Visit note: robot puppy for a toy importer

The customer supplies a supermarket chain that reopens prices every spring. They want a remote-controlled robot puppy for children from three years: 100,000 a year, at no more than €12 ex works without remote and box. Next year they will ask for less, so every motor and every minute at the bench counts.

What it must do:
- Travel at 0.25 m/s or more on hard floors and short-pile rugs, and turn on the spot.
- Bow, stretch and stand again within 3 s, and hold any pose without using power.
- Play sounds, light its eyes and react to a pat on the head. Head, jaw, ears and tail may be moved by hand.
- Play for 2 h on one charge, at a mean draw of 2.2 W.

What it must fit:
- Their carton insert takes a standing dog of up to 310 × 180 × 265 mm. Mass at most 900 g.
- They already buy the cell: lithium-ion, 3.7 V, 1,200 mAh, 18.4 × 67 mm, with a two-way plug that also fits its USB charging lead.
- Their 2.4 GHz remote stays as it is.
- Two trim colours, from one set of tools.

What children will do:
- Pull with 30 N: sideways on paws and ears, downward on jaw, nose and tail.
- Force the legs forward and back. Nothing may break, and the dog must work afterwards without adjustment.

EN 71-1 and IEC 62115 apply. The cell may be reached only with a tool, and no loose fastener may be left over. Use is indoors and dry.

We are a plastics moulder with hand assembly. Our toolroom builds moulds with at most two side slides, and the benches have screwdrivers, cement and soldering irons, but no plastic welding.

The designer's answer:

**What the brief asks of the drive**

At the 900 g limit the dog weighs 8.8 N. Starting at 0.1 g takes 0.9 N. If a rug resists with a tenth of the weight, that adds 0.9 N, so the wheels must push with about 1.8 N.

A 30 N push on a paw, 88 mm from the shoulder axis, makes 2.6 N m. No toy gear train should meet that every day, so each leg needs a way to yield.

**Rolling, bowing and the price**

| Question | Option | Result |
|---|---|---|
| Travel | Walking legs | A 95 mm leg swinging ±20° steps 65 mm, so 0.25 m/s takes 3.8 steps a second. Lifting the feet as well needs about eight drives. Too dear. |
| | Rigid legs on wheels | Two motors. Chosen. |
| Steering | Steered front wheels | Another drive, and no turn on the spot. |
| | Rear wheels driven separately | No extra part. The front wheels skid sideways. Chosen. |
| Posture | One motor for each pair of legs | Free poses, but a second motor and gear train. |
| | One crank for all four legs | One motor, with poses in a fixed sequence. Chosen. |
| Torso | Upper and lower shells | Four leg bores lie across the draw and need slides. |
| | Left and right shells | The bores lie along the draw, and the seam traps neck, tail, speaker, switch and tray. Chosen. |

The price decides the count of three motors. It also rules out encoders, so travel is timed.

**Wheel drive inside the rear legs**

A motor in each rear shank leaves only two wires to cross the hip. A 130-size motor runs at 9,000 rpm. A 10:30 crown stage and spur stages of 10:28, 10:25 and 10:24 give 50.4:1.

- Speed: 9,000 / 50.4 = 179 rpm. On a 30 mm tyre that is 0.28 m/s.
- Torque: 0.7 mN m × 50.4 × 0.71 = 25 mN m a wheel.
- Push: 2 × 25 / 15 = 3.3 N, against 1.8 N needed.
- Turning on the spot: the tyres give 3.3 N × 54 mm = 0.18 N m. If half of 780 g rests on the front wheels, with friction of 0.3, skidding them takes 3.8 × 0.3 × 106 mm = 0.12 N m.

Rear tyres are ribbed TPE for grip. Front wheels are smooth, 22 mm across, and free on 2 mm pins.

**One crank rocks four legs**

A 260-size motor drives a single-start worm, a 24-tooth wheel and spur stages of 10:36 and 10:40, 345.6:1 in all. The crank turns at 8,000 / 345.6 = 23 rpm, one full cycle in 2.6 s. Its torque is 1.5 mN m × 345.6 × 0.38 = 0.20 N m. Rising from the low pose is estimated at 0.1 N m, still to be tested.

The worm's lead angle is atan(0.6 / 7) = 4.9°, so it holds a pose without current or a brake as long as its friction stays above tan 4.9° × cos 20° = 0.08.

Two cranks of 9 mm and links of 40 and 52 mm rock two cross shafts. The shoulders swing 60° and the hips 55°. One cam presses one switch when the dog stands and another when it is low. A dog on each crank and on the cam lets them go on in one position only.

**Legs that give way and click home**

Each leg sits in an acetal hub, whose 30 mm cup turns in the torso, and is held to it by three sprung teeth with 40° ramps. The spring presses with 18 N, and with 23.5 N when the teeth have climbed 1.2 mm. With friction of 0.25, slip peaks at 23.5 N × 15.1 mm × tan 54° = 0.49 N m. At mid-stroke and its current limit the posture motor puts about 0.28 N m on each front leg, so normal moves shouldn't slip it. If one leg jams, it takes the whole 0.55 N m and slips.

Lugs end the slip at 30° back and 60° forward. The teeth are 120° apart, more than the 90° of slip, so a leg can click back in one place only. A leg pulled sideways slides out 1.6 mm until a ledge meets the screw's washer, with the lugs still engaged.

**Head and tail that hands move**

Neck and jaw turn against O-rings and stay as set. Ears and tail hang free between stops. The jaw turns on keyed bushes, so it can't undo its screws.

**Materials and processes at 100,000 a year**

| Pieces | Material | Process and what it asks |
|---|---|---|
| Torso, legs, head, ears, tail, gearcases, tray, rear wheels | ABS | Injection moulding; walls mostly 1.4–2.2 mm, draft along the draw |
| Trim | ABS | Moulded apart, then sprayed; the colour is chosen after moulding |
| Front wheels | ABS | Moulded in the trim colour, since paint would wear off the tread |
| Hubs, clutch plates, gears, cam, cranks, rockers, links | Acetal | Injection moulding; gate marks lie in pits or clear of running faces |
| Worm, motor pinions | PA6 | Injection moulding; nylon slides on the acetal wheels |
| Eye rings and pupils; tyres | PC; TPE | Injection moulding |
| Cross and crank shafts | Free-cutting steel | 5 mm hexagon bar, ends turned and tapped |
| Rear axles | C10C steel | Cold headed, knurled |
| Clutch springs | Spring steel | Coiled |
| Touch foil | Copper | Stamped |
| Boards | FR4 | Etched and populated |

Motors, switches, speaker, plugs, pins, O-rings and screws are bought.

**Cell, wires and charging**

The cell lies low in a belly tray. Its door has two tabs and one captive screw in a brass insert, because it opens for every charge. The supply runs through a 5 A switch and 3 A plugs, for a peak of 2.7 A. Wheel-motor wires pass round a tube in the leg, through windows in leg and hub, and end in a slack loop at a hip socket. Eye and touch wires go down the hollow neck.

**Closing it up, and opening it again**

1. Build the wheel gearboxes and close the legs round them.
2. Build the posture drive with shafts, links and board. Fix neck and jaw to the skull, and close the head round the ear pivots.
3. Lay drive, tray, speaker, switch, head and tail in the left torso half, plug in the leads, and close with six screws.
4. Plug in each rear leg, push all legs on, and fit springs and end screws through the shoulders.
5. Cover those screws with the shoulder inlays, cement on the ears, then fit the cell.

The shoulder inlays lie on transfer tape, so a leg can be changed.

**Check against the brief**

| Target | Verdict |
|---|---|
| 310 × 180 × 265 mm | Met: about 280 × 160 × 235 |
| 900 g | Met on an estimate of 780 g; to be weighed |
| 0.25 m/s; rugs; turn on the spot | Met on hard floor only with 3.7 V at the motors: 0.28 m/s. 0.25 m/s needs about 3.3 V, and at rated load a low cell leaves 3.5 − 0.8 A × 0.3 ohm = 3.26 V, so the gear ratio must come down a little; the supply's sag, rugs and turning to be tested |
| Pose cycle in 3 s, held without power | 2.6 s with 3.7 V at the motor, but about 2.9 s from a low cell, before the driver's loss: not shown until timed at 3.5 V. The greased worm's hold is to be tested too; if it creeps, it needs a smaller lead angle |
| Sounds, eyes, pat on the head | Met: speaker, an LED board behind each eye, foil under the crown |
| 2 h at 2.2 W | Missed: 2 h × 2.2 W takes 4.4 of the cell's 4.44 Wh, but the motors stop when it falls to 3.5 V, with more than that last 1% still in it; how long it does play is to be tested. Before release the importer must agree to a cell of 2,000 mAh, in the same size and with the same plug: its 7.4 Wh could leave two fifths unused and still give the 4.4 Wh needed, but it costs more and charges longer |
| Given cell and remote | Remote not shown: the main board's receiver must be matched to its protocol, which the importer has to supply. The tray fits the given 18.4 × 67 mm cell, but 2 h of play needs more than its 1,200 mAh; the model still has the given cell |
| 30 N pulls | To be tested |
| Forced legs | To be tested; they yield within the slip range |
| Two trim colours | Met: the same tools serve both, with trim sprayed and front wheels moulded in either colour |
| Two side slides at most, no welding | Slides to be counted mould by mould, first for face, skull and jaw. No welding: met with screws, cement, tape and press fits, which need a hand press |
| Cell behind a tool, no loose fastener | Met: captive screw |
| EN 71-1, IEC 62115 | To be tested |
| €12 | Not costed; three motors, no encoders and moulded gears serve it, but parts and bench minutes must be priced before tools are ordered |

Weak spots:
- **Tail root:** 30 N × 46 mm on an 8.4 mm journal gives 24 MPa in ABS, which yields near 40. The journal's sharp corner can more than double that, so it needs a radius and more thickness.
- **Open jaw:** 30 N at the chin puts 30 × 72 / 16 = 135 N on its two stops. The skull's edges there must be worked out for 68 N each, and thickened if they fall short.
- **End of slip:** 2.6 N m then reaches the gears. The worm wheel's pinion sees about 30 N on a tooth, or 30 / (3.6 × 0.6 × 0.3) = 46 MPa. Acetal yields near 65, but the notch at the tooth's root and the hub's 6 mm grip on its hexagon are still to be worked out.
- **Low pose:** the front paws are estimated to lift at 0.28 g, so the controller brings the wheels up to speed over 0.3 s, at 0.1 g.
- **Charging:** a parent needs a screwdriver every time.

design.py (build123d, millimetres) builds the pieces and their assembly, and ends with product, the parts list, where each made piece names the folder of its shop programs. Its other words: bodies: what moves as one, the first standing still; joins: how the copies of a body hold; joints: a tree, each at 0 in the pose drawn; stops: copies that meet at the end of a range; loops: pins that close a linkage; couples: gears, screws, belts and cables; followers: pushed along until they touch; rolls: how it runs on the floor; cables: drawn only; order: each copy with the way it comes from, and how far; show: about six seconds of the product at work; along: threaded on before the wire is fixed; yearly: how many are made in a year; spec: the ratings, loads, sizes and flows of such a product; drives: what moves each axis. Part 1 of 4:

FILE: design.py
"""Remote-controlled robot puppy: three motors roll it on its rear wheels and rock its four rigid legs."""

import math
from bisect import bisect
from functools import cache
from itertools import accumulate

from build123d import *

# The dog faces -x, its left is -y. Torso and mechanism are drawn in the side frame: X aft, Y up, Z to the dog's left.
# The hand-held remote is a product of its own; the dog carries its receiver.

# ---------------------------------------------------------------- general
DRAFT = 1
WALL = 1.8                                  # legs, head, ears, tail
CEMENT = 0.04                               # bond line
LEAD_IN = 0.6                               # on the bores, slots and pegs that meet blind
PEG_D = 2.4                                 # locating pegs
SMALL, LARGE = 2.3, 2.6                     # self-tapping screws
PILOT = {SMALL: 1.8, LARGE: 2.05}
SCREW_HEAD = {SMALL: 4.4, LARGE: 4.9}
NEST, WELL_FLOOR = 1, 2.8                   # a boss nests in its well's tube; the head bears this far behind the seam
WASHER_D, WASHER_T = 8, 0.8                 # ISO 7093, M2.5

# ---------------------------------------------------------------- axes
SHOULDER, HIP = (-2, 95), (95, 85)          # x, z
SHOULDER_RANGE, HIP_RANGE = (-15, 45), (-30, 25)        # in the bow the tyres stay 21 behind the centre of mass
LEG_Y, LEG_TILT = 61, 28                    # the legs' seam plane; the shanks' lean from plumb
FRONT_AXLE, REAR_AXLE = (-28, 11), (78, 15)
PIVOT, AXLE = {"front": SHOULDER, "rear": HIP}, {"front": FRONT_AXLE, "rear": REAR_AXLE}
LEG_RANGE, SHANK_TURN = {"front": SHOULDER_RANGE, "rear": HIP_RANGE}, -90 - LEG_TILT
NECK_X, NECK_RANGE = -16, 25
JAW_PIVOT, JAW_RANGE = (-15, 169), 10
EAR_PIVOT, EAR_RANGE = (-1.5, 199), 20
TAIL_PIVOT, TAIL_LEAN, TAIL_RANGE = (126, 121), 40, 15
LUG, TWO_LUGS = 12, (0, 180)                # half the angle of a stop lug, and where a pair of them stands

# ---------------------------------------------------------------- torso
TORSO_WALL = 2.2
TORSO = [(-44.5, 96, 104, 5, 2), (-44, 87, 113, 14, 2.1), (-42, 78, 123, 25, 2.25), (-37, 68, 131, 35.5, 2.4),
         (-27, 58, 134.5, 43, 2.55), (-12, 51, 135.5, 46.5, 2.55), (5, 48, 135.5, 47, 2.5), (25, 47.5, 134.8, 45, 2.5),
         (48, 47, 134, 42, 2.6), (70, 46, 135, 44, 2.7), (95, 45, 133.5, 47, 2.75), (115, 48, 129, 45, 2.7),
         (129, 55, 120, 37, 2.5), (137, 65, 110, 25, 2.25), (140.2, 76, 99, 13, 2.05), (141, 84, 91, 4, 2)]      # x, bottom, top, half width, fullness
SEAT_Z, SEAT_R = 44.6, 31.2                 # the flat seats of the collars
FLANK_Z = 44
# Raised plates: the point (x, z) that they are laid out from, their rise, and their left outline as (angle, distance from the middle)
BIB = (SHOULDER, 2, [(169, 0), (170, 11), (168, 18), (162, 21), (149, 23.5), (130, 27), (105, 29), (80, 28), (62, 20), (58, 0)])
YOKE = (SHOULDER, 3.2, [(141, 0), (141, 10), (140, 17), (135, 19), (120, 21.5), (98, 23), (78, 21), (68, 13), (66, 0)])
BACK_PLATE = ((80, 70), 1.2, [(123, 0), (122, 11), (117, 17), (106, 21), (92, 19.5), (78, 20), (64, 21), (55, 16), (53, 0)])
RUMP_PLATE = ((80, 70), 2.3, [(74, 0), (74, 4), (72, 7), (66, 8), (60, 8), (58, 4), (58, 0)])
BELLY_PLATE = (SHOULDER, 1.2, [(204, 0), (204, 6), (206, 10), (214, 13), (226, 19), (242, 24), (262, 25), (280, 23), (286, 13), (287, 0)])
WITHERS_X, WITHERS_RIB, WITHERS_R = 38.5, [(130, 16.5), (126.3, 27.6), (116.4, 35)], 1.8      # a ridge on each flank: height, distance from the middle
TORSO_SCREWS = [(-34, 111), (-31, 76), (8.5, 128), (100, 124), (132, 96), (122, 61)]
LIP_H = 1.5
NECK_R, NECK_JOURNAL_R, NECK_SHELF = 19, 11, (122, 124.4)       # journal and shelf
NECK_RING, NECK_GLAND = 1.5, 1.15           # the friction ring's cord, and its room under the shelf
TAIL_R, TAIL_JOURNAL_R, TAIL_SHELF = 6.5, 4.2, (-7.4, -4.6)      # journal and shelf
SPEAKER_AT, SPEAKER_D, SPEAKER_RIM = (-11, 62), 28, 2.6
GRILLE = (-20, -16, -12, -8)
SWITCH_AT, SWITCH_PLATE, SWITCH_THROW = (7, 52), (23, 7, 0.8), 3
SWITCH_BODY, SWITCH_PITCH, SWITCH_RIB = (12.7, 6.6, 6.4), 4.7, 8
TRAY_X, TRAY_HALF, TRAY_Z, TRAY_WALL = (19.5, 108), 17.5, (48.5, 70.8), 1.5  # for an 18650 cell and its plug
TRAY_NOSE, TRAY_FLANGE, TRAY_RIBS = 10.5, (58.5, 60.5), (42, 90)
DOOR_T, DOOR_SCREW_X, DOOR_SLIDE = 1.8, 27, 2.4
DOOR_TABS, DOOR_RIB, INSERT = (-8, 8), (1.2, 3), (3.5, 4)       # a brass M2.5 insert, since the door opens for every charge
DOOR_SCREW, RETAINER = (10, 1.8, 3.8), (2, 5, 0.3)              # length, waist, thread; bore, outside, thickness
CELL, CELL_AT = (18.4, 67), (31.8, -6.3)
PLUG_AT, PLUG, PLUG_GRIP = (48, 10.2), (14, 7.6, 6.6), 9
CASE_PEGS, CASE_PEG_D, CASE_WEB_Y = [(26, 83), (66, 84)], 5, 80.5

# ---------------------------------------------------------------- hubs and clutches
COLLAR_R, COLLAR_H, COLLAR_PEG_R = (25, 30), 3.8, 27.4
COLLAR_PEGS = (90, 210, 330)
HUB_R, HUB_Z = 24.7, (44.9, 46.7, 50.6)     # the disc's back, floor and rim
JOURNAL_R, JOURNAL_Z, CUP_Z = 15, 32, (30, 31.8)                # the hub's cup, the end of the flank's bore, the cup's floor
SEAT_RIBS = (0, 120, 180, 270)              # they brace the flank's bore
HUB_LUG_TOP = HUB_Z[2] - 0.2                # the slip lugs; one of them takes the gate
HUB_BOSS_R, HUB_BOSS_Z, HUB_PEG_R = 5, (21.2, 40.5), 19.5       # the peg enters the flank's slot on one flat of the shaft only
STUB_R, STUB_END, STUB_PLAY, STUB_DRAFT = 13.25, 32.3, 0.12, 0.8        # the leg's hollow journal, which turns in the cup
WINDOW_R, WINDOW_HALF, HUB_WINDOW, LEG_WINDOW = (5.9, 11.1), 30, 120, 145       # they pass a wheel motor's plug
HEX, HEX_PRESS, HEX_PLAY, HEX_GRIP, HEX_CHAMFER = 5, 0.05, 0.03, 8, 0.6
SPIGOT_D, SHAFT_SHOULDER, SHAFT_END = 4, 39, 52                 # the cross shafts' turned ends
HUB_GRIP = 6                                # the straight part of a hub's hexagon
END_THREAD, END_PITCH, END_TAP, END_DRILL = 2.5, 0.45, 8, 11    # M2.5
# The clutch slips at 0.5 N m. Its teeth are further apart than a leg can slip, so the leg clicks back in one place only.
# The leg slides outward in the cup as the teeth climb, so teeth, stub and cup are put together with silicone grease.
CLUTCH_R, CLUTCH_TEETH, CLUTCH_TOOTH, CLUTCH_FLANK = (13.4, 16.8), 3, (5, 1.2), 50
CLUTCH_PEG_R, CLUTCH_PEGS = 15.1, (90, 180, 270)
SLIP, SLIP_R = (-30, 60), (17.1, 19)        # back and forward: a dog that is leaned on lies on its belly before a slip ends
SPRING_D, SPRING_WIRE, SPRING_SEAT, SPRING_FREE = 6, 0.8, 42.5, 13.2
PULL_OUT, CHIMNEY_D = 1.6, 10.8             # how far a leg can be pulled; the tube that keeps wires off the clutch screw

# ---------------------------------------------------------------- legs: X down the shank, Y aft, Z outward
BALL_R, BALL_OUT, BALL_IN, BALL_FLAT = 22, 18.5, 28, 10
SHANK = {"front": [(12, -6, 14, 10, 2.3), (24, -7, 18, 12.5, 2.3), (36, -9, 22.5, 15, 2.4), (52, -10.5, 27.5, 16.5, 2.5),
                   (68, -10.5, 32.5, 17, 2.7), (78, -10, 31, 17, 2.8), (85, -10, 27, 16.8, 2.8), (89.5, -10, 21.5, 16, 2.8),
                   (91.3, -9, 17.5, 14.5, 2.8), (92, -7.5, 14, 12.5, 2.8)],
         "rear": [(7, -2, 14.5, 9, 2.8), (14, -6, 17.8, 12.5, 2.8), (18.5, -11, 19.5, 13.9, 2.8), (21, -15.5, 20.3, 14.5, 2.8),
                  (24.5, -16.5, 21.2, 15, 2.8), (36, -17.5, 24, 15.8, 2.8), (50, -18.5, 26.5, 16.6, 2.8), (61, -19, 27, 16.6, 2.8),
                  (67, -19.2, 25.5, 16.4, 2.8), (70.5, -19, 22.5, 15.8, 2.8), (72.3, -17.8, 19.5, 14.5, 2.8),
                  (73, -16.3, 17, 12.5, 2.8)]}      # along, front, back, half width, fullness
KNEE = [(19, -8, -3, 2, 2.3), (20, -11.5, 3, 5, 2.4), (24, -12, 9, 8.5, 2.2),
        (29, -11, 10, 10.5, 2), (32, -9.6, 7, 9, 2), (33.5, -6, 2, 4.5, 2)]
TOE = {"front": (81, 91.4, -11.6, 6.5), "rear": (65.5, 72.4, -20.6, 7.5)}       # from, to, front, half width
TOE_GROOVE = {"front": [(78.8, -20), (80.8, -20), (80.8, -8), (83, 4), (85.8, 15), (85.2, 15), (81, 4), (78.8, -8)],
              "rear": [(63.2, -26), (65.2, -26), (66, -2), (67.4, 10), (66.8, 10), (64, -2)]}
PAW_INLAY = {"front": (50.5, 71, 7.8, 9.6), "rear": (37.5, 58, 9, 10.8)}        # from, to, half width at each
PAW_PAD_END, INLAY_T = 78.5, 1.1
PAW_PEGS, PAW_PEG_END = (0.25, 0.75), {"front": 7.8, "rear": 15.4}
LEG_SCREWS = {"front": [(74.5, -1), (66, 24), (-6.5, 15)], "rear": [(32, -10), (60, -10), (-6.5, 15), (7, -16.1)]}
FLOOR_RIBS = {"front": (70, 200, 290), "rear": (80, 195, 255)}          # directions
SHANK_RIBS = [(4.9, -1), (1, 4.7), (3.6, 10)]                           # where they start; they carry a front shank into its ball
SHANK_RIB_END = 50
CAP = [(-21.5, 7.5), (0, 7.5), (12, 5.5)]   # shoulder inlay: along, half width
CAP_FOOT, CAP_TURN, CAP_RISE, CAP_SINK = 7, 22, 0.7, 0.6
ACCESS_D = 9                                # under the shoulder inlay
FRONT_WHEEL_W, TYRE_W, TYRE_Z, TYRE_T, TYRE_RIBS = 7, 8, -7, 2.5, 36
TYRE_BEAD, TYRE_STRETCH = 0.7, 0.2

# ---------------------------------------------------------------- gears
PINION, SHIFT, BACKLASH = 10, 0.4, 0.1      # teeth, profile shift, thinning in modules
ADDENDUM = {"pinion": 1.28, "wheel": 1.15}  # in modules: the long teeth stay in mesh when the bores' play is taken up
PIN_D, BORE_D, PRESS_D = 2, 2.15, 1.98      # gear pins and motor shafts; a running bore, and one pressed on a knurl
AXLE_D, AXLE_PRESS = 2.5, 0.03              # knurled, and stepped down for its gear
WHEEL_M, CROWN_TEETH, WHEEL_TEETH = 0.5, 30, (28, 25, 24)       # 50.4 : 1
CROWN_R, PINION_L = (7.1, 8.3), 4.4
WORM_M, WORM_D, WORM_L, WORM_TEETH = 0.6, 7, 10, 24
IDLER_TEETH, OUTPUT_M, OUTPUT_TEETH = 36, 0.8, 40               # 345.6 : 1
GATE_R, IDLER_GATE_R = 3.5, 5.5             # where the gears' pin gates lie
GATE_PIT_D, GATE_SINK = 2.2, 0.6            # the pit that keeps a gate's stub behind a running face
GATE_NOTCH = 1.8                            # the same, as a notch in a front wheel's hub and in the cam
GATE_GROOVE = (1.8, 0.4)                    # wide and deep: where a stub passes a wall of its case, it runs in a groove


def centres(module, teeth):
    """Centre distance of a wheel and its pinion."""
    return module * ((teeth + PINION) / 2 + SHIFT)


def polar(at, radius, degrees):
    return at[0] + radius * math.cos(math.radians(degrees)), at[1] + radius * math.sin(math.radians(degrees))


def bearing(a, b):
    return math.degrees(math.atan2(b[1] - a[1], b[0] - a[0]))


# Wheel gearbox: X from the axle to the motor, Z outward from the leg's seam
GEARBOX_AIM = 76.8
THIRD_X, SECOND_X, CROWN_X = accumulate(centres(WHEEL_M, t) for t in WHEEL_TEETH[::-1])
MOTOR_X, MOTOR_Z = CROWN_X + 11.7, 1.3
MOTOR_130 = (20.1, 15.1, 25)                # FA-130 size: across the round, across the flats, length
MOTOR_BOSSES = ((6.15, 1.7), (10, 2.3))     # FA-130 and RE-260: the bearing's boss and the end cap's, across and long
WHEEL_SHAFT, POSTURE_SHAFT = 6.5, 12        # beyond the can
CAPACITOR, CAPACITOR_AT = (2.6, 3.8, 0.5), (1.5, 0.7)       # across, long, its leads; how far behind the tags' tips, on a wheel motor and the posture motor
CROWN_FACE, SECOND_Z, THIRD_Z, AXLE_GEAR_Z = -2, -0.5, 1.7, (4, 6.6)
GEAR_T, BOX_WALL = 1.8, 1.4
BOX_FLOORS, BOX_ROOF = (-0.8, -3.6), 6.9
BOX_SCREWS = [(MOTOR_X - 3.5, y) for y in (-7.8, 7.8)]      # their bosses stand 0.5 clear of the crown gear
BOX_PEGS, BOX_HALF = (CROWN_X - 5, MOTOR_X + 3.5), (9.3, 11.5)
BOX_PINS = [(THIRD_X, -1.7, 10), (SECOND_X, -5, 12), (CROWN_X, -5, 12)]     # place, foot, length

# Posture gearbox and linkage, in the side frame
CRANK_AT, CRANK_R = (38, 98), 9
IDLER_AT = polar(CRANK_AT, centres(OUTPUT_M, OUTPUT_TEETH), -8)
WORM_WHEEL_AT = polar(IDLER_AT, centres(WORM_M, IDLER_TEETH), 0)
WORM_Y = WORM_WHEEL_AT[1] + (WORM_D + WORM_M * WORM_TEETH) / 2
MOTOR_260, MOTOR_260_X = (23.8, 26.9), 82   # RE-260 size
CASE_X, CASE_Y, CASE_Z, CASE_WALL = (15.8, 80.4), (80, 117.2), 7, 1.6       # inside
CASE_SCREW_Z, CASE_SCREWS = 1.8, [(18.3, 88), (18.3, 114.7), (77.9, 82.5), (77.9, 114.7)]
OUTPUT_HUB_D, OUTPUT_Z, WORM_WHEEL_T, IDLER_Z = 9, (-5.2, 2.6), 3.6, (-5, 3, 6.6)
ARM_Z, ARM_HUB_D, CRANK_W, ROCKER_W = (17.8, 21), 9.6, 8, 11
CRANK_HUB_Z, ROCKER_HUB_Z, CRANK_SHAFT_END = 13.5, 9, 19
DOG_R, DOG_W, DOG_L, STACK_GAP = (3.2, 4.4), 2, 1.2, 0.05       # a dog on each crank and on the cam lets them go on one way only
CRADLE_D, CRADLE_WALL = 6.4, 1.5            # the cradles carry the cross shafts until the hubs are on
HIP_SOCKET_AT, HIP_SOCKET_Z = (103, 85), 19                     # it faces out through the flank's bore
SUNK_HEAD = (5.6, 1.55)                     # ISO 10642, M2.5
LINK_Z, LINK_T, LINK_W, LINK_PIN_D, LINK_PIN_END = 21.25, 3, 8.6, 4.6, 24.5
ROCKER, LINK = {"front": 18.5, "rear": 20.1}, {"front": 40, "rear": 52}
CAM_R, CAM_LIFT, CAM_RAMP, CAM_SWITCHES = 7, 1.7, 48, (270, 0)  # standing, low
BOARD_X, BOARD_HALF, BOARD_Y, BOARD_T = (19, 79), 20, 121, 1.6
BOARD_POSTS, BOARD_POST_Z = (31, 65), 11.5
BOARD_SCREWS = [(BOARD_POSTS[0], -BOARD_POST_Z), (BOARD_POSTS[1], BOARD_POST_Z)]        # x, y
SOCKETS = {"head": (-1, 0, 5), "speaker": (-1, 12, 2), "switches": (-1, -13, 4), "supply": (1, 4.5, 2), "posture": (1, -4.5, 2),
           "left wheel": (1, -13.5, 2), "right wheel": (1, 13.5, 2)}        # front or rear edge, y, ways
# JST PH, and JST XH for the supply: pitch, width beyond the end pins, depth, height, the plug's nose, the pins behind the mouth
PH, XH, PLUG_PRESS = (2, 1.95, 7.6, 4.8, 5, 6.25), (2.5, 2.45, 11.5, 6.1, 6, 9.2), 0.03

# ---------------------------------------------------------------- head
HEAD = [(-92.5, 4, 187, 196, 2.2, 191), (-92, 10, 178, 202, 2.5, 190), (-90, 15, 168, 206, 2.8, 187),
        (-86, 18.5, 158, 208.8, 2.9, 182), (-76, 22.5, 149, 211.3, 2.7, 177), (-64, 27.5, 143, 214.3, 2.3, 175),
        (-52, 32.5, 138, 223, 2.2, 174), (-36, 37.5, 132, 231, 2.3, 174), (-18, 40, 130, 233.3, 2.4, 174),
        (0, 39.3, 130, 230, 2.4, 174), (14, 35.5, 130, 222.5, 2.35, 174), (26, 30, 130, 212, 2.3, 174),
        (34, 25, 130, 204, 2.3, 174)]      # x, half width, bottom, top, fullness, widest line
SKULL_AT = (-14.5, 186)                     # the seam between face and skull runs through here at 45 degrees
LIP_LINE = [(-100, 166), (-86, 164.5), (-68, 160), (-52, 159), (-39, 164), (-28.5, 172)]
MOUTH = [(-13, 160), (-11, 163.5), (-5, 169), (0, 171), (5, 169), (11, 163.5), (13, 160)]       # the notch in the upper lip: y, z
SKULL = [(-3, 37, -42, 43.5, 2.3), (10, 36.4, -41.5, 42.3, 2.3), (20, 33.7, -39, 38.3, 2.3), (30, 28, -32, 31, 2.2),
         (38, 18.5, -21.5, 20.5, 2.1), (41.5, 9.5, -11, 10.5, 2), (42.5, 3, -3, 3, 2)]      # depth behind the seam, half width, throat, back, fullness
SKULL_FLOOR, JAW_POCKET_Y = 146.5, 30.3
HEAD_SCREWS = [(10, -23), (10, 23), (31, -13), (31, 13)]
NECK_SCREWS, NECK_WAY = [(NECK_X, y) for y in (-12.6, 12.6)], 13      # the way passes the head's plug
NECK_FLARE, NECK_RAKE = (23.5, 151), 3
EYE_AT, EYE_AXIS, EYE_D, PUPIL_D = (-44.4, 29.9, 203.8), (-0.36, 0.87, 0.34), 21, 15
EYE_BOARD_D, EYE_BOARD_T, EYE_DEPTH, EYE_PILOT = 16, 1, 6, 1.95     # a wider pilot hole in polycarbonate
EYE_LEAD_R, EYE_LEAD_PITCH = 5.2, 1.27
NOSE_AT, NOSE_LEAN, NOSE = (-91.3, 200.3), 15, [(-15, 4.6), (0, -7.6), (15, 4.6)]
NOSE_RINGS = [(-4, 1.04), (0.5, 1), (2.4, 0.9), (3.7, 0.66), (4.3, 0.3)]        # height, share of the outline
NOSE_POST_D, NOSE_POST_Z, NOSE_SCREW_Z = 5, -3.5, -4.8
CROWN = [(-30, -5), (-26, -12), (-4, -13), (15, -9), (15, 9), (-4, 13), (-26, 12), (-30, 5)]
CROWN_T, CROWN_PEGS = 1.6, (-26, -3)
FOIL_AT, FOIL = (-14.5, 230), (14, 12, 0.2)
JAW = [(-87, 2.5, 165, 170), (-86, 6.5, 160, 170), (-83, 10.5, 155.5, 170), (-76, 14.5, 151.5, 170), (-64, 19.5, 149, 170),
       (-52, 25, 148.5, 173), (-40, 30.5, 149, 177), (-31, 33.2, 150, 178), (-18, 33.4, 150, 178)]      # x, half width, bottom, top
JAW_RIM, JAW_ARM, JAW_BACK, JAW_STOP_X = 169, 171.5, -47, -73
JAW_BOSS_R, JAW_BOSS_Y, JAW_BUSH_D = 10.5, (JAW_POCKET_Y, 35.6), (7, 11.4)
JAW_SCREW_Y = JAW_POCKET_Y + 1.6
JAW_KEY, JAW_KEY_L = 4.5, 1.6               # the bush's square end, sunk in the skull, so that the jaw can't turn its screw
JAW_RING, JAW_GLAND = 1.5, (0.95, 0.2)        # the friction ring's cord; its recess in the boss, and the gap under the bush's flange
JAW_BRACE = [(-17, 30.6), (-17, 34), (-34, 34), (-54, 25), (-54, 22.6), (-35, 30.6)]     # x, y: doubles the arm
JAW_BRACE_TOP = [(-16.5, 178.5), (-23, 185), (-37, 185), (-54.5, 171.7)]                 # x, z: behind the cheek
EAR = [(-11.5, 1, 7, 2.5, 2), (-10.5, -5, 12.5, 6, 2.1), (-7, -10, 17.5, 9.5, 2.2), (1, -13, 22, 11.5, 2.3),
       (13, -13, 24, 11.8, 2.4), (30, -14.5, 24, 11.5, 2.4), (48, -18.5, 22.5, 11.5, 2.4), (58.5, -18, 19.5, 10.5, 2.3),
       (66, -12, 13, 7.5, 2.2), (68.8, -7, 7, 4.5, 2.1), (69.5, -2.5, 3, 2.4, 2)]      # down, front, back, thickness, fullness
EAR_Y, EAR_LEAN, EAR_BACK = 47, 5, 0.33     # the seam, its lean inward, and the inner half's share of the thickness
EAR_BOSS_R, EAR_BOSS_Y, EAR_KEYS = 10.5, (39.6, 41.9), (-5.5, 5.5)
EAR_INLAY_POINT = (62, -14)                 # the inlay's outline runs from this point round to it again
EAR_INLAY = [(56, -10.5), (46, -8.6), (27, -7.2), (21.5, -3.5), (20.5, 3), (24, 9), (32, 10), (50, 8.5), (62, 7), (66.3, 2), (66.3, -7)]
EAR_STUB_R, EAR_BEARING, EAR_FLANGE = 5, (33, 39.3), (2.5, 2)
EAR_PEGS, EAR_INLAY_PEGS = [(16, 5), (53, 4)], [(28, 3.5), (45, 3.5)]
EAR_RIBS, EAR_RIB_X, EAR_RIB_Z = [(0, -6), (7, 14)], (-3, 42), (2.5, -5.5)     # they spread the pivot's load: y at each end; foot and crest
TAIL = [(128, 124, 5.4, 14), (136, 125.2, 6.2, 3), (146, 124.8, 6.5, -3), (155, 124.7, 7.5, 5), (164, 126.2, 9.3, 30),
        (171, 131.4, 10.4, 60), (174.4, 139.3, 10.3, 93), (172.8, 147.4, 9.5, 128)]      # x, z, radius, heading
TAIL_TIP = [(4, 8.6, 0.8), (8, 7.3, 1.8), (12, 5.3, 2.9), (14.5, 3.4, 3.7), (15.7, 1.8, 4.2), (16.1, 0.5, 4.3)]      # height, radius, set aft
TAIL_SPIGOT, TAIL_PEG = (7.2, 2.4), (165, 126.5)


# ================================================================ forms that many pieces share
SIDE = Plane(origin=(0, 0, 0), x_dir=(1, 0, 0), z_dir=(0, -1, 0))
SEAM = Plane(origin=(SKULL_AT[0], 0, SKULL_AT[1]), x_dir=(1, 0, 1), z_dir=(-1, 0, 1))       # face above, skull below
FLIP = Location((0, 0, 0), (180, 0, 0))


def tan(degrees):
    return math.tan(math.radians(degrees))


def post(at, d, z0, z1, draft=DRAFT):
    """A boss or a core pin: d across at z0, narrowing toward z1 (widening, with a negative draft)."""
    plane, h = Plane(origin=(*at, z0), x_dir=(1, 0, 0), z_dir=(0, 0, z1 - z0)), abs(z1 - z0)
    return Solid.make_cone(d / 2, d / 2 - h * tan(draft), h, plane) if draft else Solid.make_cylinder(d / 2, h, plane)


def hole(at, d, bottom, mouth):
    """A cored hole: d across at its bottom, widening toward its mouth."""
    return post(at, d, bottom, mouth, -DRAFT)


def block(x0, x1, y0, y1, z0, z1):
    return Solid.make_box(abs(x1 - x0), abs(y1 - y0), abs(z1 - z0), Plane((min(x0, x1), min(y0, y1), min(z0, z1))))


def corners(x0, x1, y0, y1):
    return [(x0, y0), (x1, y0), (x1, y1), (x0, y1)]


def inset(points, by):
    """A polygon with every side moved inward."""
    way = math.copysign(1, sum(a[0] * b[1] - a[1] * b[0] for a, b in zip(points, points[1:] + points[:1])))
    out = []
    for a, b, c in zip(points[-1:] + points, points, points[1:] + points[:1]):
        m, n = (Vector(p[1] - q[1], q[0] - p[0]).normalized() * way for p, q in ((a, b), (b, c)))
        out.append(tuple(Vector(b) + (m + n) * (by / (1 + m.dot(n))))[:2])
    return out


def outline(points, z=0, radius=0):
    face = Face(Wire.make_polygon([(*p, z) for p in points]))
    return (face.fillet_2d(radius, face.vertices()) if radius else face).outer_wire()


def prism(points, z0, z1, draft=DRAFT, radius=0):
    """A polygon with round corners, at its size at z0 and drafted toward z1."""
    return Solid.make_loft([outline(points, z0, radius), outline(inset(points, abs(z1 - z0) * tan(draft)), z1, radius)], ruled=True)


def profile(points):
    """Half the section of a round piece, from (radius, z)."""
    return Face(Wire.make_polygon([(0, r, z) for r, z in points]))


def plan(points, z):
    return Face(outline(points, z))


def turned(points, sweep=360):
    """A profile turned about Z; a part turn lies evenly about +X."""
    return Solid.revolve(profile(points), sweep, Axis.Z).rotate(Axis.Z, -90 - sweep / 2 if sweep < 360 else 0)


def sector(r0, r1, z0, z1, half):
    return turned(corners(r0, r1, z0, z1), 2 * half)


def funnel(at, d, mouth, way):
    """The lead-in of a bore that runs that way along Z from its mouth."""
    return post(at, d + 4 * LEAD_IN, mouth - way * LEAD_IN, mouth + 1.5 * way * LEAD_IN, 45)


def hexagon(flats, turn=0):
    return [polar((0, 0), flats / math.sqrt(3), turn + 60 * k) for k in range(6)]


def upright(x, y, lean=0):
    """In the side frame: the frame of an axis that points up, leaning aft."""
    return Plane(origin=(x, y, 0), x_dir=(*polar((0, 0), 1, -lean), 0), z_dir=(*polar((0, 0), 1, 90 - lean), 0)).location


def section(x, y0, y1, z0, z1, n, mid, slope, half, rake):
    """The outline across X at x: y0 to y1 wide at height mid, z0 to z1 high; n: 2 an ellipse, 3 full. Its sides lean in by slope, its plane by rake."""
    y, wide, edges = (y0 + y1) / 2, (y1 - y0) / 2, []
    for high in (z1 - mid,) if half else (z1 - mid, z0 - mid):
        lean = min(slope * abs(high), 0.6 * wide)
        turns = [k * math.pi / 200 for k in range(201)]
        rise = [abs(math.sin(t)) ** (2 / n) if 0 < k < 200 else 0 for k, t in enumerate(turns)]
        fine = [(x - rake * high * r, y + (wide - lean * r) * math.copysign(abs(math.cos(t)) ** (2 / n), math.cos(t)), mid + high * r)
                for t, r in zip(turns, rise)]
        run = [0, *accumulate(math.dist(a, b) for a, b in zip(fine, fine[1:]))]
        spots = [(bisect(run, s := run[-1] * k / 12) - 1, s) for k in range(1, 12)]
        points = [Vector(fine[0]), *(Vector(fine[i]) + (Vector(fine[i + 1]) - Vector(fine[i])) * ((s - run[i]) / (run[i + 1] - run[i]))
                                     for i, s in spots), Vector(fine[-1])]
        ways = [Vector(-rake * way * high, -lean, way * high).normalized() * (run[-1] / 12) for way in (1, -1)]
        edges.append(Edge.make_spline(points, ways, parameters=list(range(13)), scale=False))
    return Wire(edges + [Edge.make_line(points[-1], points[0])] * half)


def even(rows, count):
    """Rows at even steps, on curves that pass through the given ones and never overshoot them."""
    steps = [math.hypot(b[0] - a[0], max(abs(v - u) for u, v in zip(a[1:5], b[1:5]))) for a, b in zip(rows, rows[1:])]
    rates = [[(v - u) / h for u, v in zip(a, b)] for a, b, h in zip(rows, rows[1:], steps)]
    slopes = [rates[0], *([2 * p * q / (p + q) if p * q > 0 else 0 for p, q in zip(a, b)] for a, b in zip(rates, rates[1:])), rates[-1]]
    out = []
    for i in range(count):
        s, k = i * sum(steps) / (count - 1), 0
        while k < len(steps) - 1 and s > steps[k]:
            s, k = s - steps[k], k + 1
        t, h = s / steps[k], steps[k]
        out.append([(1 + 2 * t) * (1 - t) ** 2 * a + t * (1 - t) ** 2 * h * p + t * t * (3 - 2 * t) * b + t * t * (t - 1) * h * q
                    for a, b, p, q in zip(rows[k], rows[k + 1], slopes[k], slopes[k + 1])])
    return out


def laid(rows, wall, count=24):
    """Even rows (x, y0, y1, z0, z1, n, mid) of the surface that lies wall inside the given one."""
    fine, sides = even(rows, 4 * count), []
    if not wall:
        return even(rows, count)
    for i in range(1, 5):
        line = []
        for k, r in enumerate(fine):
            a, b = fine[max(k - 1, 0)], fine[min(k + 1, len(fine) - 1)]
            slope, by = math.atan2(b[i] - a[i], b[0] - a[0]), wall if i % 2 else -wall
            x = r[0] - by * math.sin(slope)
            if not line or x > line[-1][0] + 1e-4:
                line.append((x, r[i] + by * math.cos(slope)))
        sides.append(line)
    x0, x1 = fine[0][0], fine[-1][0]
    start, end = max(x0 + wall, *(s[0][0] for s in sides)), min(x1 - wall, *(s[-1][0] for s in sides))
    out = []
    for r in fine:
        x, row = start + (r[0] - x0) * (end - start) / (x1 - x0), []
        for line in sides:
            k = min(max(bisect(line, (x,)), 1), len(line) - 1)
            (xa, a), (xb, b) = line[k - 1], line[k]
            row.append(a + (b - a) * (x - xa) / (xb - xa))
        if row[1] - row[0] > 1 and row[3] - row[2] > 0.6:
            out.append((x, *row, *r[5:]))
    return even(out, count)


def body(rows, wall=0.0, half=False, count=24, draft=1.5):
    """A smooth solid along X through the rows, or the one that lies wall inside it. A half one has draft toward +Z and reaches a little below its seam."""
    rows = laid(rows, wall, count)
    x0, x1 = rows[0][0], rows[-1][0]
    sections = []
    for k, r in enumerate(rows):
        a, b = rows[max(k - 1, 0)], rows[min(k + 1, len(rows) - 1)]
        steep = min(math.hypot(1, max(abs(b[1] - a[1]), abs(b[2] - a[2])) / (b[0] - a[0])), 4)
        slope, rake = tan(draft) * steep * half, tan(draft) * (2 * (r[0] - x0) / (x1 - x0) - 1) * half
        sections.append(section(*r[:6], r[6] - half * (0.5 + wall / 10), slope, half, rake))
    return Solid.make_loft(sections)


def flat_rows(rows, share=1.0):
    """Rows of (x, y0, y1, half thickness, fullness) about the seam plane Z = 0."""
    return [(x, y0, y1, -h * share, h * share, n, 0) for x, y0, y1, h, n in rows]


def dome(radius, height):
    """Half an ellipsoid on a base 1 below Z = 0."""
    arc = Edge.make_spline([(radius * u, 0, (height + 1) * v - 1) for u, v in (polar((0, 0), 1, a) for a in range(0, 90, 10))]
                           + [(0, 0, height)], [(0, 0, 1), (-1, 0, 0)])
    return Solid.revolve(Face(Wire([arc, Edge.make_line((0, 0, height), (0, 0, -1)), Edge.make_line((0, 0, -1), (radius, 0, -1))])),
                         360, Axis.Z)


def depth(solid, at):
    """How high a solid reaches above a point of Z = 0."""
    return max(p.Z for p, _ in solid.find_intersection_points(Axis((*at, 0), (0, 0, 1))))


BELOW = block(-300, 300, -300, 300, -100, 0)


def bosses(spots, screw, skin):
    """Screw bosses that stand from the seam to the skin."""
    return [(post(at, 2.1 * screw, -NEST, 50, -0.6) - BELOW & skin) + post(at, 2.1 * screw, -NEST, 0.5, -0.6) for at in spots]


def pilots(spots, screw, room):
    return [post(at, PILOT[screw] + 0.05, -2, min(max(depth(room, at) - 2, 8), 12), 0.8) for at in spots]


def well_tubes(spots, screw, skin):
    return [post(at, SCREW_HEAD[screw] + 2.6, 0, 50, -DRAFT) & skin for at in spots]


def well_holes(spots, screw):
    """The nest for the boss, the hole for the screw, and the well in which its head lies."""
    nest, clear = 1.05 * screw + 0.12, screw / 2 + 0.15
    return [Pos(at) * turned([(0, -0.1), (nest + 0.4, -0.1), (nest, 0.3), (nest, NEST), (clear, NEST), (clear, 4), (0, 4)])
            + hole(at, SCREW_HEAD[screw] + 0.3, WELL_FLOOR, 60) for at in spots]


# ================================================================ torso
@cache
def torso_skin(wall):
    return body(flat_rows(TORSO), wall, half=True, count=32)


@cache
def torso_body(wall):
    """The left flank with its two collar seats."""
    with BuildPart() as flank:
        add(torso_skin(wall))
        add(block(-100, 200, 0, 200, FLANK_Z - wall, 100), mode=Mode.SUBTRACT)
        add([post(at, 2 * (SEAT_R - wall), SEAT_Z - wall, 28, -4) for at in (SHOULDER, HIP)])
    return flank.part.solid()


def torso_rim(wall, z0, z1):
    """The torso's outline at its seam, as a plate."""
    rows = laid(flat_rows(TORSO), wall, 64)
    edge = Edge.make_spline([Vector(r[0], r[1], z0) for r in rows] + [Vector(r[0], r[2], z0) for r in rows[::-1]], periodic=True)
    return Solid.extrude(Face(Wire([edge])), (0, 0, z1 - z0))


def panel(centre, rise, half):
    """A raised plate on the torso, with sloped edges."""
    middle, arc = (half[0][0] + half[-1][0]) / 2, math.radians(45)
    radii = [max(math.dist(centre, (p.X, p.Y))
                 for p, _ in torso_skin(0).find_intersection_points(Axis((*centre, v), (*polar((0, 0), 1, a), 0)))
                 if abs((bearing(centre, (p.X, p.Y)) - a + 180) % 360 - 180) < 1) for a, v in half]
    plan = [(a * arc, v) for a, v in half] + [(a * arc, -v) for a, v in half[-2:0:-1]]
    radii += radii[-2:0:-1]
    plan, radii = plan[-2:] + plan[:-2], radii[-2:] + radii[:-2]
    steps = [0, *accumulate(math.dist(a, b) for a, b in zip(plan, plan[1:] + plan[:1]))]
    foot, top = inset(plan, -0.6 * rise), inset(plan, 0.7 * rise)
    flat = lambda ring, far: [far / math.cos(math.radians(u / arc - middle)) for u, _ in ring]
    rings = [(foot, flat(foot, 15)), (foot, [r - 0.8 for r in radii]), (top, [r + 1.5 * rise for r in radii]), (top, flat(top, 80))]
    wires = [Wire([Edge.make_spline([Vector(*polar(centre, r, u / arc), v) for (u, v), r in zip(*ring)], periodic=True, parameters=steps)])
             for ring in rings]
    return Solid.make_loft(wires, ruled=True) & torso_skin(-rise)


def torso_openings():
    """What passes through the seam: neck, tail, battery tray, switch and the speaker's slots."""
    neck, tail = upright(NECK_X, 0), upright(*TAIL_PIVOT, TAIL_LEAN)
    return [neck * turned([(0, NECK_SHELF[1] + 0.6), (NECK_R + 0.4, NECK_SHELF[1] + 0.6), (NECK_R + 0.4, 137), (NECK_R + 2, 147),
                           (0, 147)]),
            tail * post((0, 0), 2 * TAIL_R + 0.8, TAIL_SHELF[1] + 0.6, 12, 0),
            prism(corners(TRAY_X[0] - 0.4, TRAY_X[1] + 0.4, 38, TRAY_Z[1]), -3, TRAY_HALF + 0.15, 0.5),
            prism(corners(SWITCH_AT[0] - 5.4, SWITCH_AT[0] + 5.4, 40, SWITCH_AT[1] + 1), -3, 4),
            *(prism(corners(x - 0.9, x + 0.9, 40, 59), -3, 8) for x in GRILLE)]


def withers_rib():
    path = Edge.make_three_point_arc(*((WITHERS_X, y, z) for y, z in WITHERS_RIB))
    return Solid.sweep(Face(Wire.make_circle(WITHERS_R, Plane(path @ 0, x_dir=(1, 0, 0), z_dir=path % 0))), path)


def peg_slot(kind):
    """The arc in which a hub's peg swings, with room to spare at both ends."""
    low, high = LEG_RANGE[kind]
    slot = sector(HUB_PEG_R - 1.5, HUB_PEG_R + 1.5, SEAT_Z - 3, SEAT_Z + 1, (high - low) / 2 + 8)
    return Pos(PIVOT[kind]) * Rot(0, 0, SHANK_TURN + 180 - (low + high) / 2) * slot


@cache
def torso_half():
    """What both halves have, drawn as the left one."""
    skin = torso_body(0.8)
    ribs = [prism(corners(-50, NECK_X + 20, *NECK_SHELF), 0, 45, -0.5),
            *(Pos(TAIL_PIVOT) * Rot(0, 0, -TAIL_LEAN) * prism(plate, 0, 45, -0.5)
              for plate in (corners(-9, 20, *TAIL_SHELF), corners(-9.6, -8, TAIL_SHELF[0] - 3, 8))),
            *(prism(corners(x - 0.7, x + 0.7, 40, TRAY_FLANGE[1] + 3), TRAY_HALF - 1, 45, -0.5) for x in TRAY_RIBS),
            *(prism(corners(x - 0.6, x + 0.6, 40, y), TRAY_HALF + 1, 45, -0.5) for x, y in CASE_PEGS),
            prism(corners(CASE_PEGS[0][0], CASE_PEGS[1][0], CASE_WEB_Y - 0.6, CASE_WEB_Y + 0.6), TRAY_HALF + 1, 45, -0.5),
            *(prism(corners(SPEAKER_AT[0] + s - 0.7, SPEAKER_AT[0] + s + 0.7, 40, SPEAKER_AT[1] + SPEAKER_RIM + 2), 9.5, 45, -0.5)
              for s in (-6, 6)),
            *(prism(corners(SWITCH_AT[0] + s - 0.8, SWITCH_AT[0] + s + 0.8, 40, SWITCH_AT[1] + 4), 0, 45, -0.5)
              for s in (-SWITCH_RIB, SWITCH_RIB)),
            *(Pos(at) * Rot(0, 0, a) * prism(corners(JOURNAL_R + 1, SEAT_R, -0.6, 0.6), JOURNAL_Z + 3, SEAT_Z - 1, -0.5)
              for at in (SHOULDER, HIP) for a in SEAT_RIBS)]
    with BuildPart() as half:
        add(torso_body(0))
        for plate in (BIB, YOKE, BACK_PLATE, RUMP_PLATE, BELLY_PLATE):
            add(panel(*plate))
        add(withers_rib())
        add(torso_body(TORSO_WALL), mode=Mode.SUBTRACT)
        add([rib & skin for rib in ribs])
        add([post(at, 2 * JOURNAL_R + 4, JOURNAL_Z, SEAT_Z - 1, -1) for at in (SHOULDER, HIP)])
        add([post(at, CASE_PEG_D + 3.6, CASE_Z + CASE_WALL + 0.1, 50, -0.7) & skin for at in CASE_PEGS])
        add(BELOW, mode=Mode.SUBTRACT)
        add([post(at, CASE_PEG_D + 0.2, CASE_Z, FLANK_Z - 4.5, 0.7) for at in CASE_PEGS], mode=Mode.SUBTRACT)
        add([funnel(at, CASE_PEG_D + 0.2, CASE_Z + CASE_WALL + 0.1, 1) for at in CASE_PEGS], mode=Mode.SUBTRACT)
        add([post(at, 2 * JOURNAL_R, JOURNAL_Z - 1, 50, -0.5) for at in (SHOULDER, HIP)], mode=Mode.SUBTRACT)
        add([cut for kind, at in PIVOT.items() for cut in (funnel(at, 2 * JOURNAL_R + 0.2, SEAT_Z, -1), peg_slot(kind))], mode=Mode.SUBTRACT)
        add([hole(polar(at, COLLAR_PEG_R, a), PEG_D + 0.04, SEAT_Z - 3, 50) for at in (SHOULDER, HIP) for a in COLLAR_PEGS],
            mode=Mode.SUBTRACT)
    return half.part


def shelf_bearing(shelf, journal, lug, swing, turns):
    """A journal's bore in a shelf, and the notches in which its stop lugs swing. Bore and seam edges are chamfered, to ride over the O-ring."""
    (low, high), r, c = shelf, journal + 0.15, 0.4
    bore = turned([(0, low - 1), (r + c, low - 1), (r + c, low), (r, low + c), (r, high - c), (r + c, high), (r + c, high + 1), (0, high + 1)])
    return (bore + [Rot(0, 0, a) * sector(journal - 1, lug, low - 1, high + 1, swing + LUG) for a in turns]
            + [Pos(0, 0, z) * Rot(45, 0, 0) * block(-lug - 0.5, lug + 0.5, -0.35, 0.35, -0.35, 0.35) for z in shelf])


def slot_mouth(x0, x1, y0, y1, z):
    """Flares a slot between y0 and y1 where its ribs begin."""
    return prism(inset(corners(x0, x1, y0, y1), -LEAD_IN - 0.2), z - 0.2, z + LEAD_IN + 0.2, 45)


def close_torso():
    """Openings, bearings, and the slots that trap tray, speaker and switch."""
    flange, (sx, sy), (long, wide, thick) = (TRAY_FLANGE[0] - 0.1, TRAY_FLANGE[1] + 0.1), SPEAKER_AT, SWITCH_PLATE
    return [*torso_openings(),
            upright(NECK_X, 0) * shelf_bearing(NECK_SHELF, NECK_JOURNAL_R, NECK_JOURNAL_R + 5, NECK_RANGE, [0]),
            upright(*TAIL_PIVOT, TAIL_LEAN) * shelf_bearing(TAIL_SHELF, TAIL_JOURNAL_R, TAIL_R, TAIL_RANGE, TWO_LUGS),
            block(TRAY_RIBS[0] - 7, TRAY_RIBS[1] + 7, *flange, 0, TRAY_HALF + 2.8),
            slot_mouth(TRAY_RIBS[0] - 2, TRAY_RIBS[1] + 2, *flange, TRAY_HALF + 0.15),
            upright(*SPEAKER_AT) * post((0, 0), SPEAKER_D + 0.3, -0.1, SPEAKER_RIM + 0.1, 0),
            slot_mouth(sx - 8, sx + 8, sy - 0.1, sy + SPEAKER_RIM + 0.1, 9.5),
            Pos(SWITCH_AT) * block(-long / 2 - 0.25, long / 2 + 0.25, -0.1, thick + 0.15, -3, wide / 2 + 0.1),
            Pos(SWITCH_AT) * slot_mouth(-SWITCH_RIB - 1, SWITCH_RIB + 1, -0.1, thick + 0.15, 0)]


def make_torso_left():
    with BuildPart() as shell:
        add(torso_half())
        add(torso_rim(1.05, -LIP_H, 0) - torso_rim(TORSO_WALL - 0.24, -2, 1))
        add(bosses(TORSO_SCREWS, LARGE, torso_body(0.8)))
        add(close_torso() + pilots(TORSO_SCREWS, LARGE, torso_body(TORSO_WALL)), mode=Mode.SUBTRACT)
    return shell.part


def make_torso_right():
    with BuildPart() as shell:
        add(torso_half())
        add(torso_rim(0.92, -1, LIP_H + 0.2), mode=Mode.SUBTRACT)
        add(well_tubes(TORSO_SCREWS, LARGE, torso_body(0.8)))
        add(close_torso() + well_holes(TORSO_SCREWS, LARGE), mode=Mode.SUBTRACT)
        mirror(about=Plane.XY, mode=Mode.REPLACE)
    return shell.part


# ================================================================ legs
def in_leg(kind, at):
    """A point of the side frame in a leg's own."""
    return polar((0, 0), math.dist(PIVOT[kind], at), bearing(PIVOT[kind], at) - SHANK_TURN)


GEARBOX_IN_LEG = Pos(in_leg("rear", REAR_AXLE)) * Rot(0, 0, GEARBOX_AIM - SHANK_TURN)
ACROSS = Plane(origin=(0, 0, 0), x_dir=(1, 0, 0), z_dir=(0, -1, 0)).location      # in a leg's frame: Z forward, out of the shin


@cache
def shank(kind, wall):
    return body(flat_rows(SHANK[kind]), wall, half=True)


@cache
def leg_body(kind, inner, wall):
    """Ball and shank; the inner half is flattened to pass hub and collar."""
    with BuildPart() as leg:
        add(shank(kind, wall))
        add(Rot(0, 0, 200) * dome(BALL_R - wall, (BALL_IN if inner else BALL_OUT) - wall))
        if inner:
            add(turned([(0, BALL_FLAT - wall), (HUB_R + 1 + wall / 2, BALL_FLAT - wall), (HUB_R + 13 + wall / 2, BALL_FLAT + 12 - wall),
                        (0, 30)]), mode=Mode.SUBTRACT)
    return leg.part.solid()


def paw_pegs(kind, d, z0, z1):
    x0, x1 = PAW_INLAY[kind][:2]
    return [ACROSS * post((x0 + f * (x1 - x0), 0), d, z0, z1, 0) for f in PAW_PEGS]


def cap_prism(grow):
    return prism(inset(CAP + [(x, -y) for x, y in CAP[::-1]], -grow), CAP_FOOT - grow, 25, 0, 2.5 + grow)


def sole_opening(kind, inner):
    """Where the wheel, or the end of its gearbox, comes through the sole."""
    at = in_leg(kind, AXLE[kind])
    if kind == "front":
        return [post(at, 2 * FRONT_AXLE[1] + 2.6, -2, FRONT_WHEEL_W / 2 + 0.8)]
    if inner:
        return [post(at, 2 * REAR_AXLE[1] + 2.6, -2, TYRE_W / 2 - TYRE_Z + 1)]
    top = box_face(0, False) + 0.3
    return [GEARBOX_IN_LEG * box_plan(-0.4, -2, top) + prism(corners(at[0] - 11, at[0], at[1], at[1] + 15), -2, top)]


def paw_notches(kind):
    return paw_pegs(kind, PEG_D + 0.1, 6, 30)


def window(turn, z0, z1):
    return Rot(0, 0, turn) * sector(*WINDOW_R, z0, z1, WINDOW_HALF)


def leg_journal():
    """The stub that carries a leg in its hub, the lugs that end a slip, and the well of the clutch spring."""
    root, end, crest, (r0, r1) = BALL_FLAT - 0.5, LEG_Y - STUB_END, LEG_Y - HUB_Z[1] - 0.3, SLIP_R
    thin = (end - root) * tan(STUB_DRAFT)
    stub = turned([(STUB_R - 2, root), (STUB_R, root), (STUB_R - thin, end - LEAD_IN), (STUB_R - thin - LEAD_IN, end), (STUB_R - 2 + thin, end)])
    lug = turned([(r0, root), (r1, root), (r1 - 0.1, crest), (r0 + 0.1, crest)], 180 - 2 * LUG - (SLIP[1] - SLIP[0]))
    return [stub, *(Rot(0, 0, a + sum(SLIP) / 2) * lug for a in TWO_LUGS), post((0, 0), CHIMNEY_D, 0, root, -STUB_DRAFT),
            post((0, 0), CHIMNEY_D, root, LEG_Y - HUB_BOSS_Z[1] - 0.4, STUB_DRAFT)]


def spring_room():
    """Spring, washer and screw go down it. When the leg is pulled, its ledge meets the washer while the slip lugs are still engaged."""
    ledge, seat = LEG_Y - SHAFT_END + PULL_OUT, LEG_Y - SPRING_SEAT
    washer, spring, shaft = WASHER_D / 2 + 0.3, SPRING_D / 2 + 0.2, SPIGOT_D / 2 + 0.25
    return turned([(0, -1), (washer + 0.15, -1), (washer, ledge), (spring + 0.11, ledge), (spring, seat), (shaft, seat), (shaft, seat + 1),
                   (shaft + 1, seat + 2), (0, seat + 2)])

def well_notch(at):
    """The well at the front of a rear ball breaks out through the ball's edge."""
    return Pos(at) * Rot(0, 0, bearing((0, 0), at)) * prism(corners(0, 8, -1.6, 1.6), BALL_FLAT - 3, 20, -DRAFT)


def ball_webs(screws, half, skin):
    """They tie the screw bosses in a ball to its wall."""
    return [Pos(at) * Rot(0, 0, bearing((0, 0), at)) * prism(corners(0, 8, -half, half), 0, 25, -DRAFT) & skin
            for at in screws if math.hypot(*at) < BALL_R]


@cache
def leg_half(kind, inner):
    """One shell of a leg, drawn above its seam."""
    skin, room, screws = leg_body(kind, inner, 1.1), leg_body(kind, inner, WALL), LEG_SCREWS[kind]
    x0, x1, front, wide = TOE[kind]
    axle = in_leg(kind, AXLE[kind])
    with BuildPart() as shell:
        add(leg_body(kind, inner, 0))
        add(prism(TOE_GROOVE[kind], -2, 25, -DRAFT) - shank(kind, 0.75), mode=Mode.SUBTRACT)
        with BuildPart() as toe:
            add(prism(corners(x0, x1, front, front + 8), -0.9, wide, 2, 2))
            fillet(toe.edges().group_by(Axis.Z)[-1], 1.5)
        if kind == "front":
            add(body(flat_rows(KNEE, 0.8 if inner else 1), half=True, count=14))
            x0, x1, _, wide = PAW_INLAY[kind]
            add(prism(corners(x1 + 0.3, PAW_PAD_END, -20, 0), -2, wide) & shank(kind, -INLAY_T))
        add(room, mode=Mode.SUBTRACT)
        add(BELOW, mode=Mode.SUBTRACT)
        add(sole_opening(kind, inner) + paw_notches(kind), mode=Mode.SUBTRACT)
        if kind == "front":     # the bearing of the wheel's pin
            add(post(axle, 4.8, FRONT_WHEEL_W / 2 + 0.3, 30, -1) & skin)
            add(hole(axle, PIN_D + 0.04, 8.2, 0), mode=Mode.SUBTRACT)
        else:                   # sockets for the gearbox's pegs
            for x in BOX_PEGS:
                at = tuple((GEARBOX_IN_LEG * Pos(x, 0)).position)[:2]
                add(post(at, 5.6, box_face(x, inner) + 0.1, 30, -1) & skin)
                add(hole(at, 3.06, box_face(x, inner) + 2.3, 0), mode=Mode.SUBTRACT)
        if inner:
            add(leg_journal())
            rib = lambda x0, x1, y: prism(corners(x0, x1, y - 0.65, y + 0.65), 1.5, 20, -0.5)
            add([Rot(0, 0, a) * rib(CHIMNEY_D / 2 - 0.5, BALL_R + 2, 0) & skin for a in FLOOR_RIBS[kind]])
            if kind == "front":
                add([rib(x, SHANK_RIB_END, y) & skin for x, y in SHANK_RIBS])
            add(well_tubes(screws, SMALL, skin) + ball_webs(screws, 2.2, skin))
            add(well_holes(screws, SMALL), mode=Mode.SUBTRACT)
            add([spring_room(), *(post(polar((0, 0), CLUTCH_PEG_R, a), PEG_D + 0.1, 7, 20, 0) for a in CLUTCH_PEGS)], mode=Mode.SUBTRACT)
            if kind == "rear":
                add([window(LEG_WINDOW, 7, BALL_FLAT + 1), well_notch(screws[-1])], mode=Mode.SUBTRACT)
        else:
            add([*bosses(screws, SMALL, skin), *ball_webs(screws, 1.2, skin), post((0, 0), CHIMNEY_D, 0, 25, -0.5) & skin])
            add(pilots(screws, SMALL, room), mode=Mode.SUBTRACT)
            add(Rot(0, 0, CAP_TURN) * (cap_prism(0.15) - Rot(0, 0, 90) * dome(BALL_R - CAP_SINK, BALL_OUT - CAP_SINK)), mode=Mode.SUBTRACT)
            add(post((0, 0), ACCESS_D, BALL_OUT, -1, 0.6), mode=Mode.SUBTRACT)
    return shell.part


def box_face(x, inner):
    """How far the gearbox's outside lies from the leg's seam."""
    if x > MOTOR_X:
        return MOTOR_130[1] / 2 + 0.1 + BOX_WALL + (-MOTOR_Z if inner else MOTOR_Z)
    return 2.4 - BOX_FLOORS[1] if inner else BOX_ROOF + 2.2


def mirrored(part):
    with BuildPart() as other:
        add(part)
        mirror(about=Plane.XY, mode=Mode.REPLACE)
    return other.part


def make_front_left_outer():
    return leg_half("front", False)


def make_front_left_inner():
    return mirrored(leg_half("front", True))


def make_front_right_outer():
    return mirrored(leg_half("front", False))


def make_front_right_inner():
    return leg_half("front", True)


def make_rear_left_outer():
    return leg_half("rear", False)


def make_rear_left_inner():
    return mirrored(leg_half("rear", True))


def make_rear_right_outer():
    return mirrored(leg_half("rear", False))


def make_rear_right_inner():
    return leg_half("rear", True)


def make_shoulder_inlay():
    """Covers the access hole of the clutch screw; it lies on transfer tape, and peels off when a leg is changed."""
    with BuildPart() as inlay:
        add(Rot(0, 0, 90) * dome(BALL_R + CAP_RISE, BALL_OUT + CAP_RISE))
        add(Rot(0, 0, 90) * dome(BALL_R - CAP_SINK + CEMENT, BALL_OUT - CAP_SINK + CEMENT), mode=Mode.SUBTRACT)
        add(cap_prism(0), mode=Mode.INTERSECT)
        add(post((0, 0), ACCESS_D - 0.2, BALL_OUT - 3, BALL_OUT - 0.2, 0) - post((0, 0), ACCESS_D - 2.4, 0, 30, 0))
    return inlay.part


def shin(kind, wall):
    """The whole shank, both sides of its seam."""
    half = shank(kind, wall) - BELOW
    return half + half.mirror(Plane.XY)


def paw_inlay(kind):
    """Lies across the seam, in which its pegs stand."""
    x0, x1, w0, w1 = PAW_INLAY[kind]
    with BuildPart() as inlay:
        with BuildSketch(Plane(ACROSS)) as sketch:
            Polygon((x0, -w0), (x1, -w1), (x1, w1), (x0, w0), align=None)
            fillet(sketch.vertices().group_by(Axis.X)[0], 5)
        extrude(amount=30)
        add(shin(kind, -INLAY_T), mode=Mode.INTERSECT)
        add(Pos(0, -CEMENT, 0) * shin(kind, 0), mode=Mode.SUBTRACT)
        add([peg & shin(kind, -0.5) for peg in paw_pegs(kind, PEG_D, PAW_PEG_END[kind], 30)])
    return inlay.part


def make_front_paw_inlay():
    return paw_inlay("front")


def make_rear_paw_inlay():
    return paw_inlay("rear")


def make_collar():
    (r0, r1), h = COLLAR_R, COLLAR_H
    with BuildPart() as collar:
        revolve(profile([(r0, 0), (r1, 0), (r1 - 0.05, 0.9), (r0 + 1, h), (r0 + 0.1, h)]), Axis.Z)
        with BuildSketch():
            with Locations([polar((0, 0), COLLAR_PEG_R, a) for a in COLLAR_PEGS]):
                Circle(PEG_D / 2)
        extrude(amount=-2)
    return collar.part


def clutch_tooth(r0, r1, over=0):
    """A tooth under the clutch plate; carried on upward by over, it cuts its notch in the hub."""
    (wide, high), tip = CLUTCH_TOOTH, HUB_Z[1] + 0.05 * (not over)
    ends = [(r, r / CLUTCH_PEG_R * wide / 2) for r in (r0, r1)]
    top, flare = tip + high + over, (high + over) * tan(CLUTCH_FLANK)
    return Solid.make_loft([Wire.make_polygon([(r, -w, tip), (r, w, tip), (r, w + flare, top), (r, -w - flare, top)]) for r, w in ends], ruled=True)


def make_hub():
    """Its cup turns in the torso and carries the leg; its hexagon stops on the cross shaft's shoulder. Z counts from the dog's middle."""
    (back, floor, rim), (under, over), (foot, top) = HUB_Z, CUP_Z, HUB_BOSS_Z
    dish, j, b, track = SLIP_R[1] + 0.3, JOURNAL_R, HUB_BOSS_R, floor + CLUTCH_TOOTH[1]
    cup = lambda z: STUB_R + STUB_PLAY - (LEG_Y - BALL_FLAT + 0.5 - z) * tan(STUB_DRAFT)
    boss = [(0, top), (0, foot), (b - 0.1, foot), (b, under)]
    journal = [(j - 0.16 - LEAD_IN, under), (j - 0.16, under + LEAD_IN), (j, back)]
    disc = [(dish + 1.6, back), (dish + 1.7, rim - 1.7), (HUB_R - 1.7, rim - 1.7), (HUB_R - 1.6, back), (HUB_R, back),
            (HUB_R - 0.06, rim - 1), (HUB_R - 1, rim), (dish + 0.07, rim), (dish, floor)]
    ring = [(CLUTCH_R[1], floor), (CLUTCH_R[1], track), (cup(track) + 0.4, track), (cup(track), track - 0.4)]
    with BuildPart() as hub:
        revolve(profile(boss + journal + disc + ring + [(cup(over), over), (b, over), (b - 0.1, top)]), Axis.Z)
        with PolarLocations(0, CLUTCH_TEETH):
            add(clutch_tooth(STUB_R - 2, CLUTCH_R[1] + 0.5, 0.5), mode=Mode.SUBTRACT)
        add([Rot(0, 0, a + 90) * sector(SLIP_R[0], dish + 0.5, floor - 0.5, HUB_LUG_TOP, LUG) for a in TWO_LUGS])
        add(post((-HUB_PEG_R, 0), PEG_D, back, back - 2, 0))
        add([window(way * HUB_WINDOW, under - 1, over + 1) for way in (-1, 1)], mode=Mode.SUBTRACT)
        extrude(plan(hexagon(HEX + HEX_PLAY), SHAFT_SHOULDER - HUB_GRIP), HUB_GRIP, mode=Mode.SUBTRACT)
        add([prism(hexagon(HEX + HEX_PLAY), SHAFT_SHOULDER - HUB_GRIP, foot - 1, -0.5), post((0, 0), 2 * b - 1.4, foot - 0.1, foot + 2.5, 40),
             hole((0, 0), SPIGOT_D + 0.4, top + 1, SHAFT_SHOULDER - 1)], mode=Mode.SUBTRACT)
    return hub.part


def make_clutch_plate():
    """Pegged to the leg; when the leg is forced, its teeth climb out of the hub's notches and ride on the ring."""
    (r0, r1), face, back = CLUTCH_R, HUB_Z[1] + CLUTCH_TOOTH[1] + 0.05, LEG_Y - BALL_FLAT
    with BuildPart() as plate:
        revolve(profile([(r0 + 0.05, face), (r1 - 0.05, face), (r1, back), (r0, back)]), Axis.Z)
        with PolarLocations(0, CLUTCH_TEETH):
            add(clutch_tooth(r0 + 0.1, r1 - 0.6))
        with BuildSketch(Plane.XY.offset(back)):
            with Locations([polar((0, 0), CLUTCH_PEG_R, a) for a in CLUTCH_PEGS]):
                Circle(PEG_D / 2)
        extrude(amount=WALL + PULL_OUT)
        chamfer(plate.edges().group_by(Axis.Z)[-1], 0.3)
    return plate.part


def make_clutch_spring():
    with BuildPart() as spring:
        with BuildSketch():
            Circle(SPRING_D / 2)
            Circle(SPRING_D / 2 - SPRING_WIRE, mode=Mode.SUBTRACT)
        extrude(amount=SHAFT_END - SPRING_SEAT)
    return spring.part


def gate_notch(face, way):
    """It runs out from a bore, and is sunk that way along Z into the face."""
    return prism(corners(0, GATE_R + GATE_NOTCH, -GATE_NOTCH / 2, GATE_NOTCH / 2), face + way * GATE_SINK, face, -DRAFT)
